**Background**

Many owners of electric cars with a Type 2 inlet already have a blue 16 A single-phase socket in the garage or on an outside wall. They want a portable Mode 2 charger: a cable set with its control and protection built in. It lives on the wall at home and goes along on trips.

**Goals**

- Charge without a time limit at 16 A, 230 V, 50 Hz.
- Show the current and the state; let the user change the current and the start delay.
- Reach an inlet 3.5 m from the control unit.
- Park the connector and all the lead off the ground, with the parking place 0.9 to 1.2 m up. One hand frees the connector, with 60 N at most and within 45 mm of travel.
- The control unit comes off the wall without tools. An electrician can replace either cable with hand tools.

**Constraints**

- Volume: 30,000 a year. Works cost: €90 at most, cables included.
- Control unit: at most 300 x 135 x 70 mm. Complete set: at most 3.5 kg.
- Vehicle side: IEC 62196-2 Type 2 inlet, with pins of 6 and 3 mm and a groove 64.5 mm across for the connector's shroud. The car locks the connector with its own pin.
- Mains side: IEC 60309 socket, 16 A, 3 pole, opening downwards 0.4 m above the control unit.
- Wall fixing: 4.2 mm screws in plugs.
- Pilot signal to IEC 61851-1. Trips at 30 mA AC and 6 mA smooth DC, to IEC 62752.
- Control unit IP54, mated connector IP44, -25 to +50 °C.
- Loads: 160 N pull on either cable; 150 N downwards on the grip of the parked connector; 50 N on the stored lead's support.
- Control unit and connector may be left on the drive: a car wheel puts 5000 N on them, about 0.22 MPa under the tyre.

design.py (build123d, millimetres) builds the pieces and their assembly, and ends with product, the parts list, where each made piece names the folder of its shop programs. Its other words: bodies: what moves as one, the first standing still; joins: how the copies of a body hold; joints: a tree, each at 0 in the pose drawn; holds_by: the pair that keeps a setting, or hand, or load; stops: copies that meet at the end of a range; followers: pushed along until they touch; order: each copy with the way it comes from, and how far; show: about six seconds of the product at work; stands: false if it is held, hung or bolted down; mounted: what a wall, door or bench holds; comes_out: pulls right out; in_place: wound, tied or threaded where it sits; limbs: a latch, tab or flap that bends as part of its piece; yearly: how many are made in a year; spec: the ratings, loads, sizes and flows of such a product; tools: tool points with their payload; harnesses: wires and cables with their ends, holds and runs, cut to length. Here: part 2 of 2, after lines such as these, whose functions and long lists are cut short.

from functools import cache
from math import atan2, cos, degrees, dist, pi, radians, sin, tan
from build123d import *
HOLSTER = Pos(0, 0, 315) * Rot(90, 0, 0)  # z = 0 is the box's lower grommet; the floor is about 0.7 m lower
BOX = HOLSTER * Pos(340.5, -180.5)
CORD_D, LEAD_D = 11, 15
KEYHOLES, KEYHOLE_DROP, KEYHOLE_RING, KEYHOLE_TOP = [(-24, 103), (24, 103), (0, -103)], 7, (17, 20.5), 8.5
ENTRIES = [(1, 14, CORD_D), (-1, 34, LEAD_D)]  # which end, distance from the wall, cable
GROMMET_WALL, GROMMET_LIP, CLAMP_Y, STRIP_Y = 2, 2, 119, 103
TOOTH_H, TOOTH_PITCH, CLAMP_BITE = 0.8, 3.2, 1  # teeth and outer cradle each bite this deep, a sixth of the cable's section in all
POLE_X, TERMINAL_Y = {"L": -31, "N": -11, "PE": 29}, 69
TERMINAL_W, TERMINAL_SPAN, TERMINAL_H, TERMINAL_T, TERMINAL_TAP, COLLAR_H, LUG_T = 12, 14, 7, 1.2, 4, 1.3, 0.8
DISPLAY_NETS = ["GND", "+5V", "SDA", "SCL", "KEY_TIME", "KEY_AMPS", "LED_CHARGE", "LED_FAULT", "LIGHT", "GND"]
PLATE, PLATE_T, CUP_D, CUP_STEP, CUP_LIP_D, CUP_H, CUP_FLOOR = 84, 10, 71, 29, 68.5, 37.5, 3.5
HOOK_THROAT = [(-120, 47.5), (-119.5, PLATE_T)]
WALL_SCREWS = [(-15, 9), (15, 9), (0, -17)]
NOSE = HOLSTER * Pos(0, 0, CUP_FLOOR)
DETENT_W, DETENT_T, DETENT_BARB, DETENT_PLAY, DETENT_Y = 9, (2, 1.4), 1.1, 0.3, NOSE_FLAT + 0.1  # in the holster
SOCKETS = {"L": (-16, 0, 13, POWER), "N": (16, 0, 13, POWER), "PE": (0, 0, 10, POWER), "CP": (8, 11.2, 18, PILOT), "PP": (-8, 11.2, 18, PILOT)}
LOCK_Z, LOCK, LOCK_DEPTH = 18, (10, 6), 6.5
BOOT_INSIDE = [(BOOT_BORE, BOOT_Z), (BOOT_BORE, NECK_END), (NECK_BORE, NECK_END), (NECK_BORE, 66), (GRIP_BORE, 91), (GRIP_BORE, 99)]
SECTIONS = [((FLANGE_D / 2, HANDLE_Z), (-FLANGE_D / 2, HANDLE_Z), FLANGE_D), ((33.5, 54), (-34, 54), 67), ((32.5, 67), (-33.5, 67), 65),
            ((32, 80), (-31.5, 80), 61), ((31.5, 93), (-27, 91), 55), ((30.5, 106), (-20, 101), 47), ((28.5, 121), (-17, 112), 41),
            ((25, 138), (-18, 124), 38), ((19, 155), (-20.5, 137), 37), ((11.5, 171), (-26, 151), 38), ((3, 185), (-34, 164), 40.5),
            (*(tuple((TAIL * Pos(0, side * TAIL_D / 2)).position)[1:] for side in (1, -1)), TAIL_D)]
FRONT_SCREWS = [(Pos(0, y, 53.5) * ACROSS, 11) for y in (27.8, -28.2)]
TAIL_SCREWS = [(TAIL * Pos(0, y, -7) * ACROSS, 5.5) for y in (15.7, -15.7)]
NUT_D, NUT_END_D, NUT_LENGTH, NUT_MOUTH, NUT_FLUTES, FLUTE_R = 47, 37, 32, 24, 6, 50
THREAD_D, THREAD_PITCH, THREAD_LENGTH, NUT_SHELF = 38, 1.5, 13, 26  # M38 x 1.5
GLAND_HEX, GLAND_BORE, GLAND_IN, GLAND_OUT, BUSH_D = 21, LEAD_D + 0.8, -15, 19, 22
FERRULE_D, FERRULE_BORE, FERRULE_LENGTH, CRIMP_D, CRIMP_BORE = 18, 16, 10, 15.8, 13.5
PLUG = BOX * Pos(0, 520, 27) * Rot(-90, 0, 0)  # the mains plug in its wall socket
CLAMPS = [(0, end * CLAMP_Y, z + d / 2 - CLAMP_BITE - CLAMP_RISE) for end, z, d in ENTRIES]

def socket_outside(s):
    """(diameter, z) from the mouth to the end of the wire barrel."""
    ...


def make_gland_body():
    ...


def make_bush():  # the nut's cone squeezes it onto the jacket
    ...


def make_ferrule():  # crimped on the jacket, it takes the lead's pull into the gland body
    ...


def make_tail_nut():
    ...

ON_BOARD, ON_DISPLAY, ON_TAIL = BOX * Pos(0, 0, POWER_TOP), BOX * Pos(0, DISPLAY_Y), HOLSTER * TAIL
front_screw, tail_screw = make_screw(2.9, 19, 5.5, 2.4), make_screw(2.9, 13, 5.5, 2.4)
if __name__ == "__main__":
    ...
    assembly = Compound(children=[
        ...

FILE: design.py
        *[HOLSTER * place * Pos(0, 0, seat) * front_screw for place, seat in FRONT_SCREWS],  # Front screw
        *[HOLSTER * place * Pos(0, 0, seat) * tail_screw for place, seat in TAIL_SCREWS],  # Tail screw
        ON_TAIL * make_gland_body(),  # Gland body-1
        ON_TAIL * Pos(0, 0, GLAND_IN) * make_ferrule(),  # Ferrule-1
        ON_TAIL * make_bush(),  # Bush-1
        ON_TAIL * make_tail_nut(),  # Tail nut-1
    ])


def point(frame, *at):
    return list((frame * Pos(*at)).position)


def copies(name, count, first=1):
    return [f"{name}-{k}" for k in range(first, first + count)]


def made(name, material, finish, **more):
    return {name: {"folder": name.lower().replace(" ", "_"), "material": material, "finish": finish, **more}}


def put(names, way, travel):
    return {"put": [names] if isinstance(names, str) else names, "from": way, "travel": travel}


OUT, IN, UP, DOWN, RIGHT, LEFT = [0, -1, 0], [0, 1, 0], [0, 0, 1], [0, 0, -1], [1, 0, 0], [-1, 0, 0]
TAIL_OUT, TAIL_IN = list(Plane(ON_TAIL).z_dir), list(-Plane(ON_TAIL).z_dir)
CHARCOAL, PALE, BLACK = "#363636 plastic", "#cfcfd1 plastic", "#1e1e1e plastic"
THREAD = {"d": THREAD_D, "pitch": THREAD_PITCH, "from": [0, 0, 0], "to": [0, 0, THREAD_LENGTH - 1]}
SOCKET_COPIES = dict(zip(SOCKETS, copies("Power socket", 3) + copies("Pilot socket", 2)))
SEALS = copies("Power seal", 3) + copies("Pilot seal", 2)
HOOPS, CAPS = copies("Contact spring", 3), copies("Keyhole cap", len(KEYHOLES))
WALL_SCREW_COPIES = copies("Wall screw", len(WALL_SCREWS) + len(KEYHOLES))
HANDLE_SCREWS = copies("Front screw", 2) + copies("Tail screw", 2)

# Wiring
CORES = {"L": ("2.5 mm2 brown", 16), "N": ("2.5 mm2 blue", 16), "PE": ("2.5 mm2 green-yellow", 0), "CP": ("0.5 mm2 white", 0.012)}
GRIP_Y = CLAMP_Y + TOOTH_PITCH
CORD_LENGTH, HANDLE_RUN, SOCKET_TAIL, PILOT_TAIL, DISPLAY_RUN = 398.1, 91, 37, 42, 150
EARTH_TAIL = 40  # in the connector too, earth lets go last
DISPLAY_LOOP = [(20, -58, 27), (24, -73, 33), (22, -58, 39), (18, -36, 34), (15, -14, 24)]  # slack for laying the lid beside the box
BOX_TAILS = [(47, 29, 60), (49, 31, 62)]  # live, neutral, and earth, whose loop lets go last
# The lead as it hangs by its own weight, about the holster's cup: from the box to the hook, three turns, and a loop up to the handle
LEAD_LENGTHS = (655, 830, 860, 860, 478, 535)
LEAD_TO_HOOK = [(338, -370, 34), (321, -418, 33), (282, -437, 31), (237, -429, 28), (199, -396, 25), (116, -226, 16), (50, -119, 18)]
LEAD_TURNS = [(-110, 19, -116, 102, -392), (-110, 34.5, -134, 106, -388), (-105, 49.5, -128, 118, -383)]  # top, distance from the wall, left, right, bottom
LEAD_DOWN = [(0, -93, 60), (-55, -116, 66), (-102, -162, 70), (-122, -240, 74), (-64, -365, 84), (-38, -420, 92)]
LEAD_UP = [(-18, -460, 140), (-14, -434, 192), (-21, -315, 245), (-15, -219, 262), (-5, -131, 263), (0, -78, 250)]


def lead_turn(top, z, left, right, bottom):
    turns = [radians(a) for a in range(0, 360, 30)]
    return [(abs(sin(a)) * (left if a < pi else right), (top + bottom) / 2 + cos(a) * (top - bottom) / 2, z + LEAD_D * a / (2 * pi)) for a in turns]


def box_entry(k, nets):
    """The jacket's end, the clamp and the three ring lugs at one end of the box."""
    end, z, _ = ENTRIES[k]
    ends = {"box": {"by": "strip", "at": point(BOX, 0, end * STRIP_Y, z), "along": [0, 0, -end]}}
    for n, (pole, x) in enumerate(POLE_X.items(), 3 * k + 1):
        ends[pole] = {"on": f"Terminal-{n}", "by": "ring M4", "at": point(ON_BOARD, x, end * TERMINAL_Y, TERMINAL_H),
                      "out": [0, 0, end], "row": OUT, "after": "Board screw-1"}
    holds = {"clamp": {"by": f"Cable clamp-{k + 1}", "at": point(BOX, 0, end * GRIP_Y, z), "along": UP}}
    wires = [[net, f"box.{n}", f"{pole}.1", *CORES[pole]] for n, (pole, net) in enumerate(nets.items(), 1)]
    cores = [[net, str(n), str(n), *CORES[pole]] for n, (pole, net) in enumerate(nets.items(), 1)]
    live, neutral, earth = BOX_TAILS[k]
    tails = [["box", live, "L"], ["box", neutral, "N"], ["box", earth, point(BOX, 17, end * 92, z + end * 18), "PE"]]
    return ends, holds, wires, cores, tails


def supply_cord():
    ends, holds, wires, cores, tails = box_entry(0, {"L": "L_IN", "N": "N_IN", "PE": "PE"})
    ends["plug"] = {"on": "Mains plug-1", "by": "mould", "at": point(PLUG, 0, 0, 0), "out": DOWN}  # screw terminals and a cord grip inside it
    return {"name": "Supply cord", "after": "Board screw-1", "ends": ends, "holds": holds, "wires": wires,
            "runs": [["plug", CORD_LENGTH, "clamp", GRIP_Y - STRIP_Y, "box"], *tails],
            "cables": [{"kind": "3x2.5 flexible TPU cable", "d": CORD_D, "from": "plug", "to": "box", "cores": cores}]}


def vehicle_lead():
    nets = {"L": "L_OUT", "N": "N_OUT", "PE": "PE", "CP": "CP"}
    ends, holds, wires, cores, tails = box_entry(1, nets)
    ends["CP"] = {"board": "Power board-1", "ref": "J1", "after": "Board screw-1"}
    ends["boot"] = {"by": "strip", "at": point(NOSE, 0, 0, BOOT_INSIDE[-2][1] - 2), "along": IN, "body": "connector"}
    holds["ferrule"] = {"by": "Ferrule-1", "at": point(ON_TAIL, 0, 0, GLAND_IN + FERRULE_LENGTH / 2), "along": TAIL_IN}
    for n, (pole, net) in enumerate(nets.items(), 1):
        x, y, mouth, s = SOCKETS[pole]
        ends[f"car{pole}"] = {"on": "Nose-1", "drawn": SOCKET_COPIES[pole], "by": "crimp contact 1", "at": point(NOSE, x, y, mouth + socket_outside(s)[-1][1]), "out": OUT}
        wires.append([net, f"boot.{n}", f"car{pole}.1", *CORES[pole]])
    way = ["box", GRIP_Y - STRIP_Y, "clamp", LEAD_LENGTHS[0], *[point(HOLSTER, *p) for p in LEAD_TO_HOOK]]
    for n, (top, *rest) in enumerate([*(lead_turn(*turn) for turn in LEAD_TURNS), LEAD_DOWN], 1):
        holds[f"hook{n}"] = {"by": "Holster-1", "at": point(HOLSTER, *top), "along": LEFT}  # lies on the open hook, not gripped
        way += [f"hook{n}", LEAD_LENGTHS[n], *[point(HOLSTER, *p) for p in rest]]
    holds["sag"] = {"at": point(HOLSTER, *LEAD_UP[0]), "along": [0.3, -1, 0]}
    way += ["sag", LEAD_LENGTHS[-1], *[point(HOLSTER, *p) for p in LEAD_UP[1:]]]
    return {"name": "Vehicle lead", "after": "@CP", "ends": ends, "holds": holds, "wires": wires,
            "runs": [[*way, point(ON_TAIL, 0, 0, NUT_LENGTH), "ferrule", HANDLE_RUN, "boot"],
                     *tails, ["box", PILOT_TAIL, "CP"], ["boot", EARTH_TAIL, "carPE"], *[["boot", SOCKET_TAIL, f"car{pole}"] for pole in ("L", "N", "CP")]],
            "cables": [{"kind": "3x2.5+0.5 flexible TPU charging cable", "d": LEAD_D, "from": "box", "to": "boot", "cores": cores}]}


def display_lead():
    colours = ["black", "red", "yellow", "orange", "white", "grey", "green", "violet", "pink", "black"]
    return {"name": "Display lead", "after": "Clamp screw-1",
            "ends": {"power": {"board": "Power board-1", "ref": "J2"}, "display": {"board": "Display board-1", "ref": "J1"}},
            "runs": [["power", DISPLAY_RUN, *[point(BOX, *p) for p in DISPLAY_LOOP], "display"]],
            "wires": [[net, f"power.{n}", f"display.{n}", f"AWG26 {colour}", 0.1] for n, (net, colour) in enumerate(zip(DISPLAY_NETS, colours), 1)]}


product = {
    "name": "Portable 16 A EV charger with type 2 connector and wall holster",
    "yearly": 30000,
    "pieces": {
        **made("Rear shell", "PC-ABS V0", CHARCOAL), **made("Front shell", "PC-ABS V0", CHARCOAL), **made("Keyhole cap", "PC-ABS V0", CHARCOAL),
        **made("Gasket", "silicone", "black rubber"), **made("Cord grommet", "rubber EPDM", "black rubber"), **made("Lead grommet", "rubber EPDM", "black rubber"),
        **made("Cable clamp", "PA6-GF30 V0", BLACK), **made("Terminal", "brass C260", "tin"), **made("Link", "copper ETP", "#8a3324 paint"),
        **made("Bezel", "PC-ABS V0", PALE), **made("Window", "PC", "clear"), **made("Light guide", "PC", "#202020 plastic"),  # smoked and translucent
        **made("Display board", "FR4", "green"), **made("Power board", "FR4", "green"), **made("Touch spring", "spring steel", "nickel"),
        **made("Holster", "ASA", BLACK), **made("Nose", "PA6-GF30 V0", BLACK), **made("Retainer", "PA6-GF30 V0", BLACK),
        **made("Power socket", "brass C260", "silver"), **made("Pilot socket", "brass C260", "silver"), **made("Boot", "rubber EPDM", "black rubber"),
        **made("Contact spring", "stainless spring steel 301", "stainless steel", flexible=True), "Boot tie": {"bought": "cable tie 3.6 x 140", "finish": BLACK, "material": "PA6"},
        **made("Left shell", "PC-ABS V0", PALE), **made("Right shell", "PC-ABS V0", PALE),
        **made("Left pad", "TPE", "#4a4b4e plastic"), **made("Right pad", "TPE", "#4a4b4e plastic"),
        **made("Gland body", "PA6-GF30", BLACK, threads=[{"male": True, **THREAD}]), **made("Tail nut", "PA6-GF30", BLACK, threads=[{"male": False, **THREAD}]),
        **made("Bush", "rubber EPDM", "black rubber"), **made("Ferrule", "brass C260", "brass", set=True),
        "Insert": {"bought": "INSERT M3x5"}, "Case screw": {"bought": "ISO7045 M3x8", "finish": "stainless steel"},
        "Terminal screw": {"bought": "ISO7045 M4x6"}, "Spring washer": {"bought": "DIN137 M4"}, "Clamp screw": {"bought": "TAPPING 2.9x13"},
        **{name: {"bought": "TAPPING 2.9x9.5"} for name in ("Display screw", "Board screw", "Retainer screw")},
        "Front screw": {"bought": "TAPPING 2.9x19", "finish": "stainless steel"}, "Tail screw": {"bought": "TAPPING 2.9x13", "finish": "stainless steel"},
        "Wall screw": {"bought": "TAPPING 4.2x32", "finish": "stainless steel"},  # in wall plugs, which aren't drawn
        "Power seal": {"bought": "ORING 8x1.5"}, "Pilot seal": {"bought": "ORING 4x1.5"}, "Screw seal": {"bought": "ORING 4x1.5"},
        "LCD": {"bought": "LCD display module 128 x 64, I2C, with LED backlight, 5 V 0.2 W", "finish": "#14aee0 plastic", "material": "glass", "grams": 14},
        "Leakage sensor": {"bought": "fluxgate residual current sensor module to IEC 62752, trips at 30 mA AC and 6 mA DC, 12 V, test input, open-drain output that opens on a fault, bore 12",
                           "finish": BLACK, "grams": 20},
        "Load transformer": {"bought": "current transformer 1000:1, 20 A, bore 5", "finish": BLACK, "grams": 6},
        "Coding resistor": {"bought": "metal film resistor 680 ohm 0.5 W", "finish": "#5b8fc7 paint", "grams": 0.3},
        "Mains plug": {"bought": "CEE plug 16 A 2P+E 230 V, IP44", "finish": "#1f55b5 plastic", "material": "PA6", "grams": 120},
    },
    "bodies": {"frame": ["Holster-1"],
               "connector": ["Nose-1", "Retainer-1", "Coding resistor-1", "Boot-1", "Boot tie-1", "Left shell-1", "Right shell-1", "Left pad-1", "Right pad-1", "Gland body-1",
                             "Ferrule-1", "Bush-1", "Tail nut-1", *SOCKET_COPIES.values(), *HOOPS, *SEALS, *HANDLE_SCREWS, *copies("Retainer screw", 3)]},
    "joins": [*[[c, "Front shell-1", "press"] for c in copies("Insert", 6)],  # knurled and heat-set
              *[[c, "Rear shell-1", "weld"] for c in CAPS],  # ultrasonic; drawn standing on the ridge, before that melts
              ["Window-1", "Front shell-1", "glue"], ["Bezel-1", "Window-1", "glue"], ["Light guide-1", "Front shell-1", "glue"],
              *[[c, "Display board-1", "solder"] for c in ["LCD-1", *copies("Touch spring", 2)]],
              *[[c, "Power board-1", "solder"] for c in ["Leakage sensor-1", "Load transformer-1", *copies("Terminal", 6), *copies("Link", 2)]],
              *[[hoop, socket, "snap"] for hoop, socket in zip(HOOPS, SOCKET_COPIES.values())],
              *[["Coding resistor-1", SOCKET_COPIES[pole], "crimp"] for pole in ("PE", "PP")],  # the barrels are drawn without their indents
              ["Boot-1", "Nose-1", "press"], ["Boot tie-1", "Boot-1", "tie"],
              ["Left pad-1", "Left shell-1", "overmould"], ["Right pad-1", "Right shell-1", "overmould"]],
    "joints": [{"name": "unplug", "type": "slide", "on": "frame", "moves": "connector", "at": point(NOSE, 0, 0, LOCK_Z), "axis": OUT, "range": [0, 60],
                "comes_out": True, "holds_by": ["Holster-1", "Nose-1"]}],
    "stops": [{"joint": "unplug", "at": 0, "between": ["Nose-1", "Holster-1"]}],
    "limbs": [{"name": "detent", "of": "Holster-1", "box": [[-DETENT_W / 2 - 0.5, DETENT_Y - 2, CUP_FLOOR + 0.5], [DETENT_W / 2 + 0.5, DETENT_Y + 4, CUP_STEP]],
               "at": point(NOSE, 0, DETENT_Y + DETENT_T[0] / 2, 0.5), "axis": LEFT, "range": [0, 4]}],
    "followers": [{"joint": "detent", "between": ["Holster-1", "Nose-1"], "toward": -1}],
    "order": [  # nut, bush, gland, ferrule and boot wait threaded on the lead, and the plug is wired at the factory
        {"group": "connector", "steps": [
            {"put": ["Nose-1"]},
            *[{"group": name, "steps": [{"put": [socket]}, put(SEALS[k], OUT, 20), *[put(hoop, IN, 5) for hoop in HOOPS[k:k + 1]]]}
              for k, (name, socket) in enumerate(SOCKET_COPIES.items())],
            {"group": "coded pair", "steps": [{"put": ["@PE"]}, put("Coding resistor-1", OUT, 15), put("@PP", IN, 15)]},
            *[put(f"@{name}", OUT, 60) for name in ("coded pair", "L", "N", "CP")],  # each crimped on its core beforehand
            put("Retainer-1", OUT, 25), put(copies("Retainer screw", 3), OUT, 25), put("Boot-1", OUT, 20), {"put": ["Boot tie-1"], "in_place": "tied"},
            {"group": "left half", "steps": [{"put": ["Left shell-1"]}, put("Left pad-1", LEFT, 15)]}, put("@left half", LEFT, 45),
            {"group": "gland", "steps": [{"put": ["Gland body-1"]}, put("Ferrule-1", TAIL_IN, 15), put("Bush-1", TAIL_OUT, 25)]}, put("@gland", RIGHT, 40),
            {"group": "right half", "steps": [{"put": ["Right shell-1"]}, put("Right pad-1", RIGHT, 15)]}, put("@right half", RIGHT, 45),
            put(HANDLE_SCREWS, RIGHT, 35), put("Tail nut-1", TAIL_OUT, 30)]},
        {"group": "box", "steps": [
            {"put": ["Rear shell-1"]}, put(CAPS, OUT, 50), put("Cord grommet-1", UP, 15), put("Lead grommet-1", DOWN, 15),
            {"group": "power", "steps": [
                {"put": ["Power board-1"]}, put(["Leakage sensor-1", "Load transformer-1"], OUT, 15), put(copies("Link", 2), OUT, 25),
                put(copies("Terminal", 6), OUT, 15)]},
            put("@power", OUT, 50), put(copies("Board screw", 4), OUT, 50),
            put(copies("Spring washer", 6), OUT, 40), put(copies("Terminal screw", 6), OUT, 40),
            put(copies("Cable clamp", 2), OUT, 40), put(copies("Clamp screw", 4), OUT, 45),
            {"group": "lid", "steps": [
                {"put": ["Front shell-1"]}, put(copies("Insert", 6), IN, 15), put("Window-1", OUT, 10), put("Bezel-1", OUT, 10), put("Light guide-1", IN, 20),
                {"group": "display", "steps": [{"put": ["Display board-1"]}, put(["LCD-1", *copies("Touch spring", 2)], OUT, 15)]},
                put("@display", IN, 20), put(copies("Display screw", 4), IN, 20), put("Gasket-1", IN, 10)]},
            put(copies("Screw seal", 6), OUT, 10), put("@lid", OUT, 30), put(copies("Case screw", 6), IN, 60)]},
        {"put": ["Holster-1"]}, put(WALL_SCREW_COPIES, OUT, 75),
        {"put": ["@box"], "path": [[0, 0, KEYHOLE_DROP], [0, -20, 0]]}, put("@connector", OUT, 45), put("Mains plug-1", DOWN, 40)],
    "harnesses": [supply_cord(), vehicle_lead(), display_lead()],
    "show": [{"light": True, "seconds": 1}, {"move": {"unplug": 60}, "seconds": 2.5}, {"move": {"unplug": 0}, "seconds": 2.5}],
    "stands": False,
    # the box hangs by its keyholes on three of the screws, and the plug sits in a wall socket that isn't drawn
    "mounted": ["Holster-1", "Rear shell-1", "Mains plug-1", *WALL_SCREW_COPIES],
    "spec": {"volts": 230, "amps": 16, "hz": 50, "ka": 1.5, "watts_lost": 7, "ip": "IP54",  # the box; plug and mated connector are IP44
             "mates": [["Nose-1", "type 2 female"], ["Mains plug-1", "CEE 16 3 plug"]],
             "swap": {"pull": OUT, "grip": "Right shell-1", "release": "detent", "live": False, "tools": False},
             "loads": [{"on": "Holster-1", "newtons": 50, "way": DOWN, "at": point(HOLSTER, 0, *HOOK_THROAT[0])},
                       {"on": "Right shell-1", "newtons": 150, "way": DOWN, "at": point(HOLSTER, 2, *SECTIONS[8][0])},
                       {"on": "Ferrule-1", "newtons": 160, "way": TAIL_OUT, "at": point(ON_TAIL, 0, 0, GLAND_IN)},
                       *[{"on": f"Cable clamp-{k + 1}", "newtons": 160, "way": way, "at": point(BOX, *CLAMPS[k])} for k, way in enumerate((UP, DOWN))]]},
}
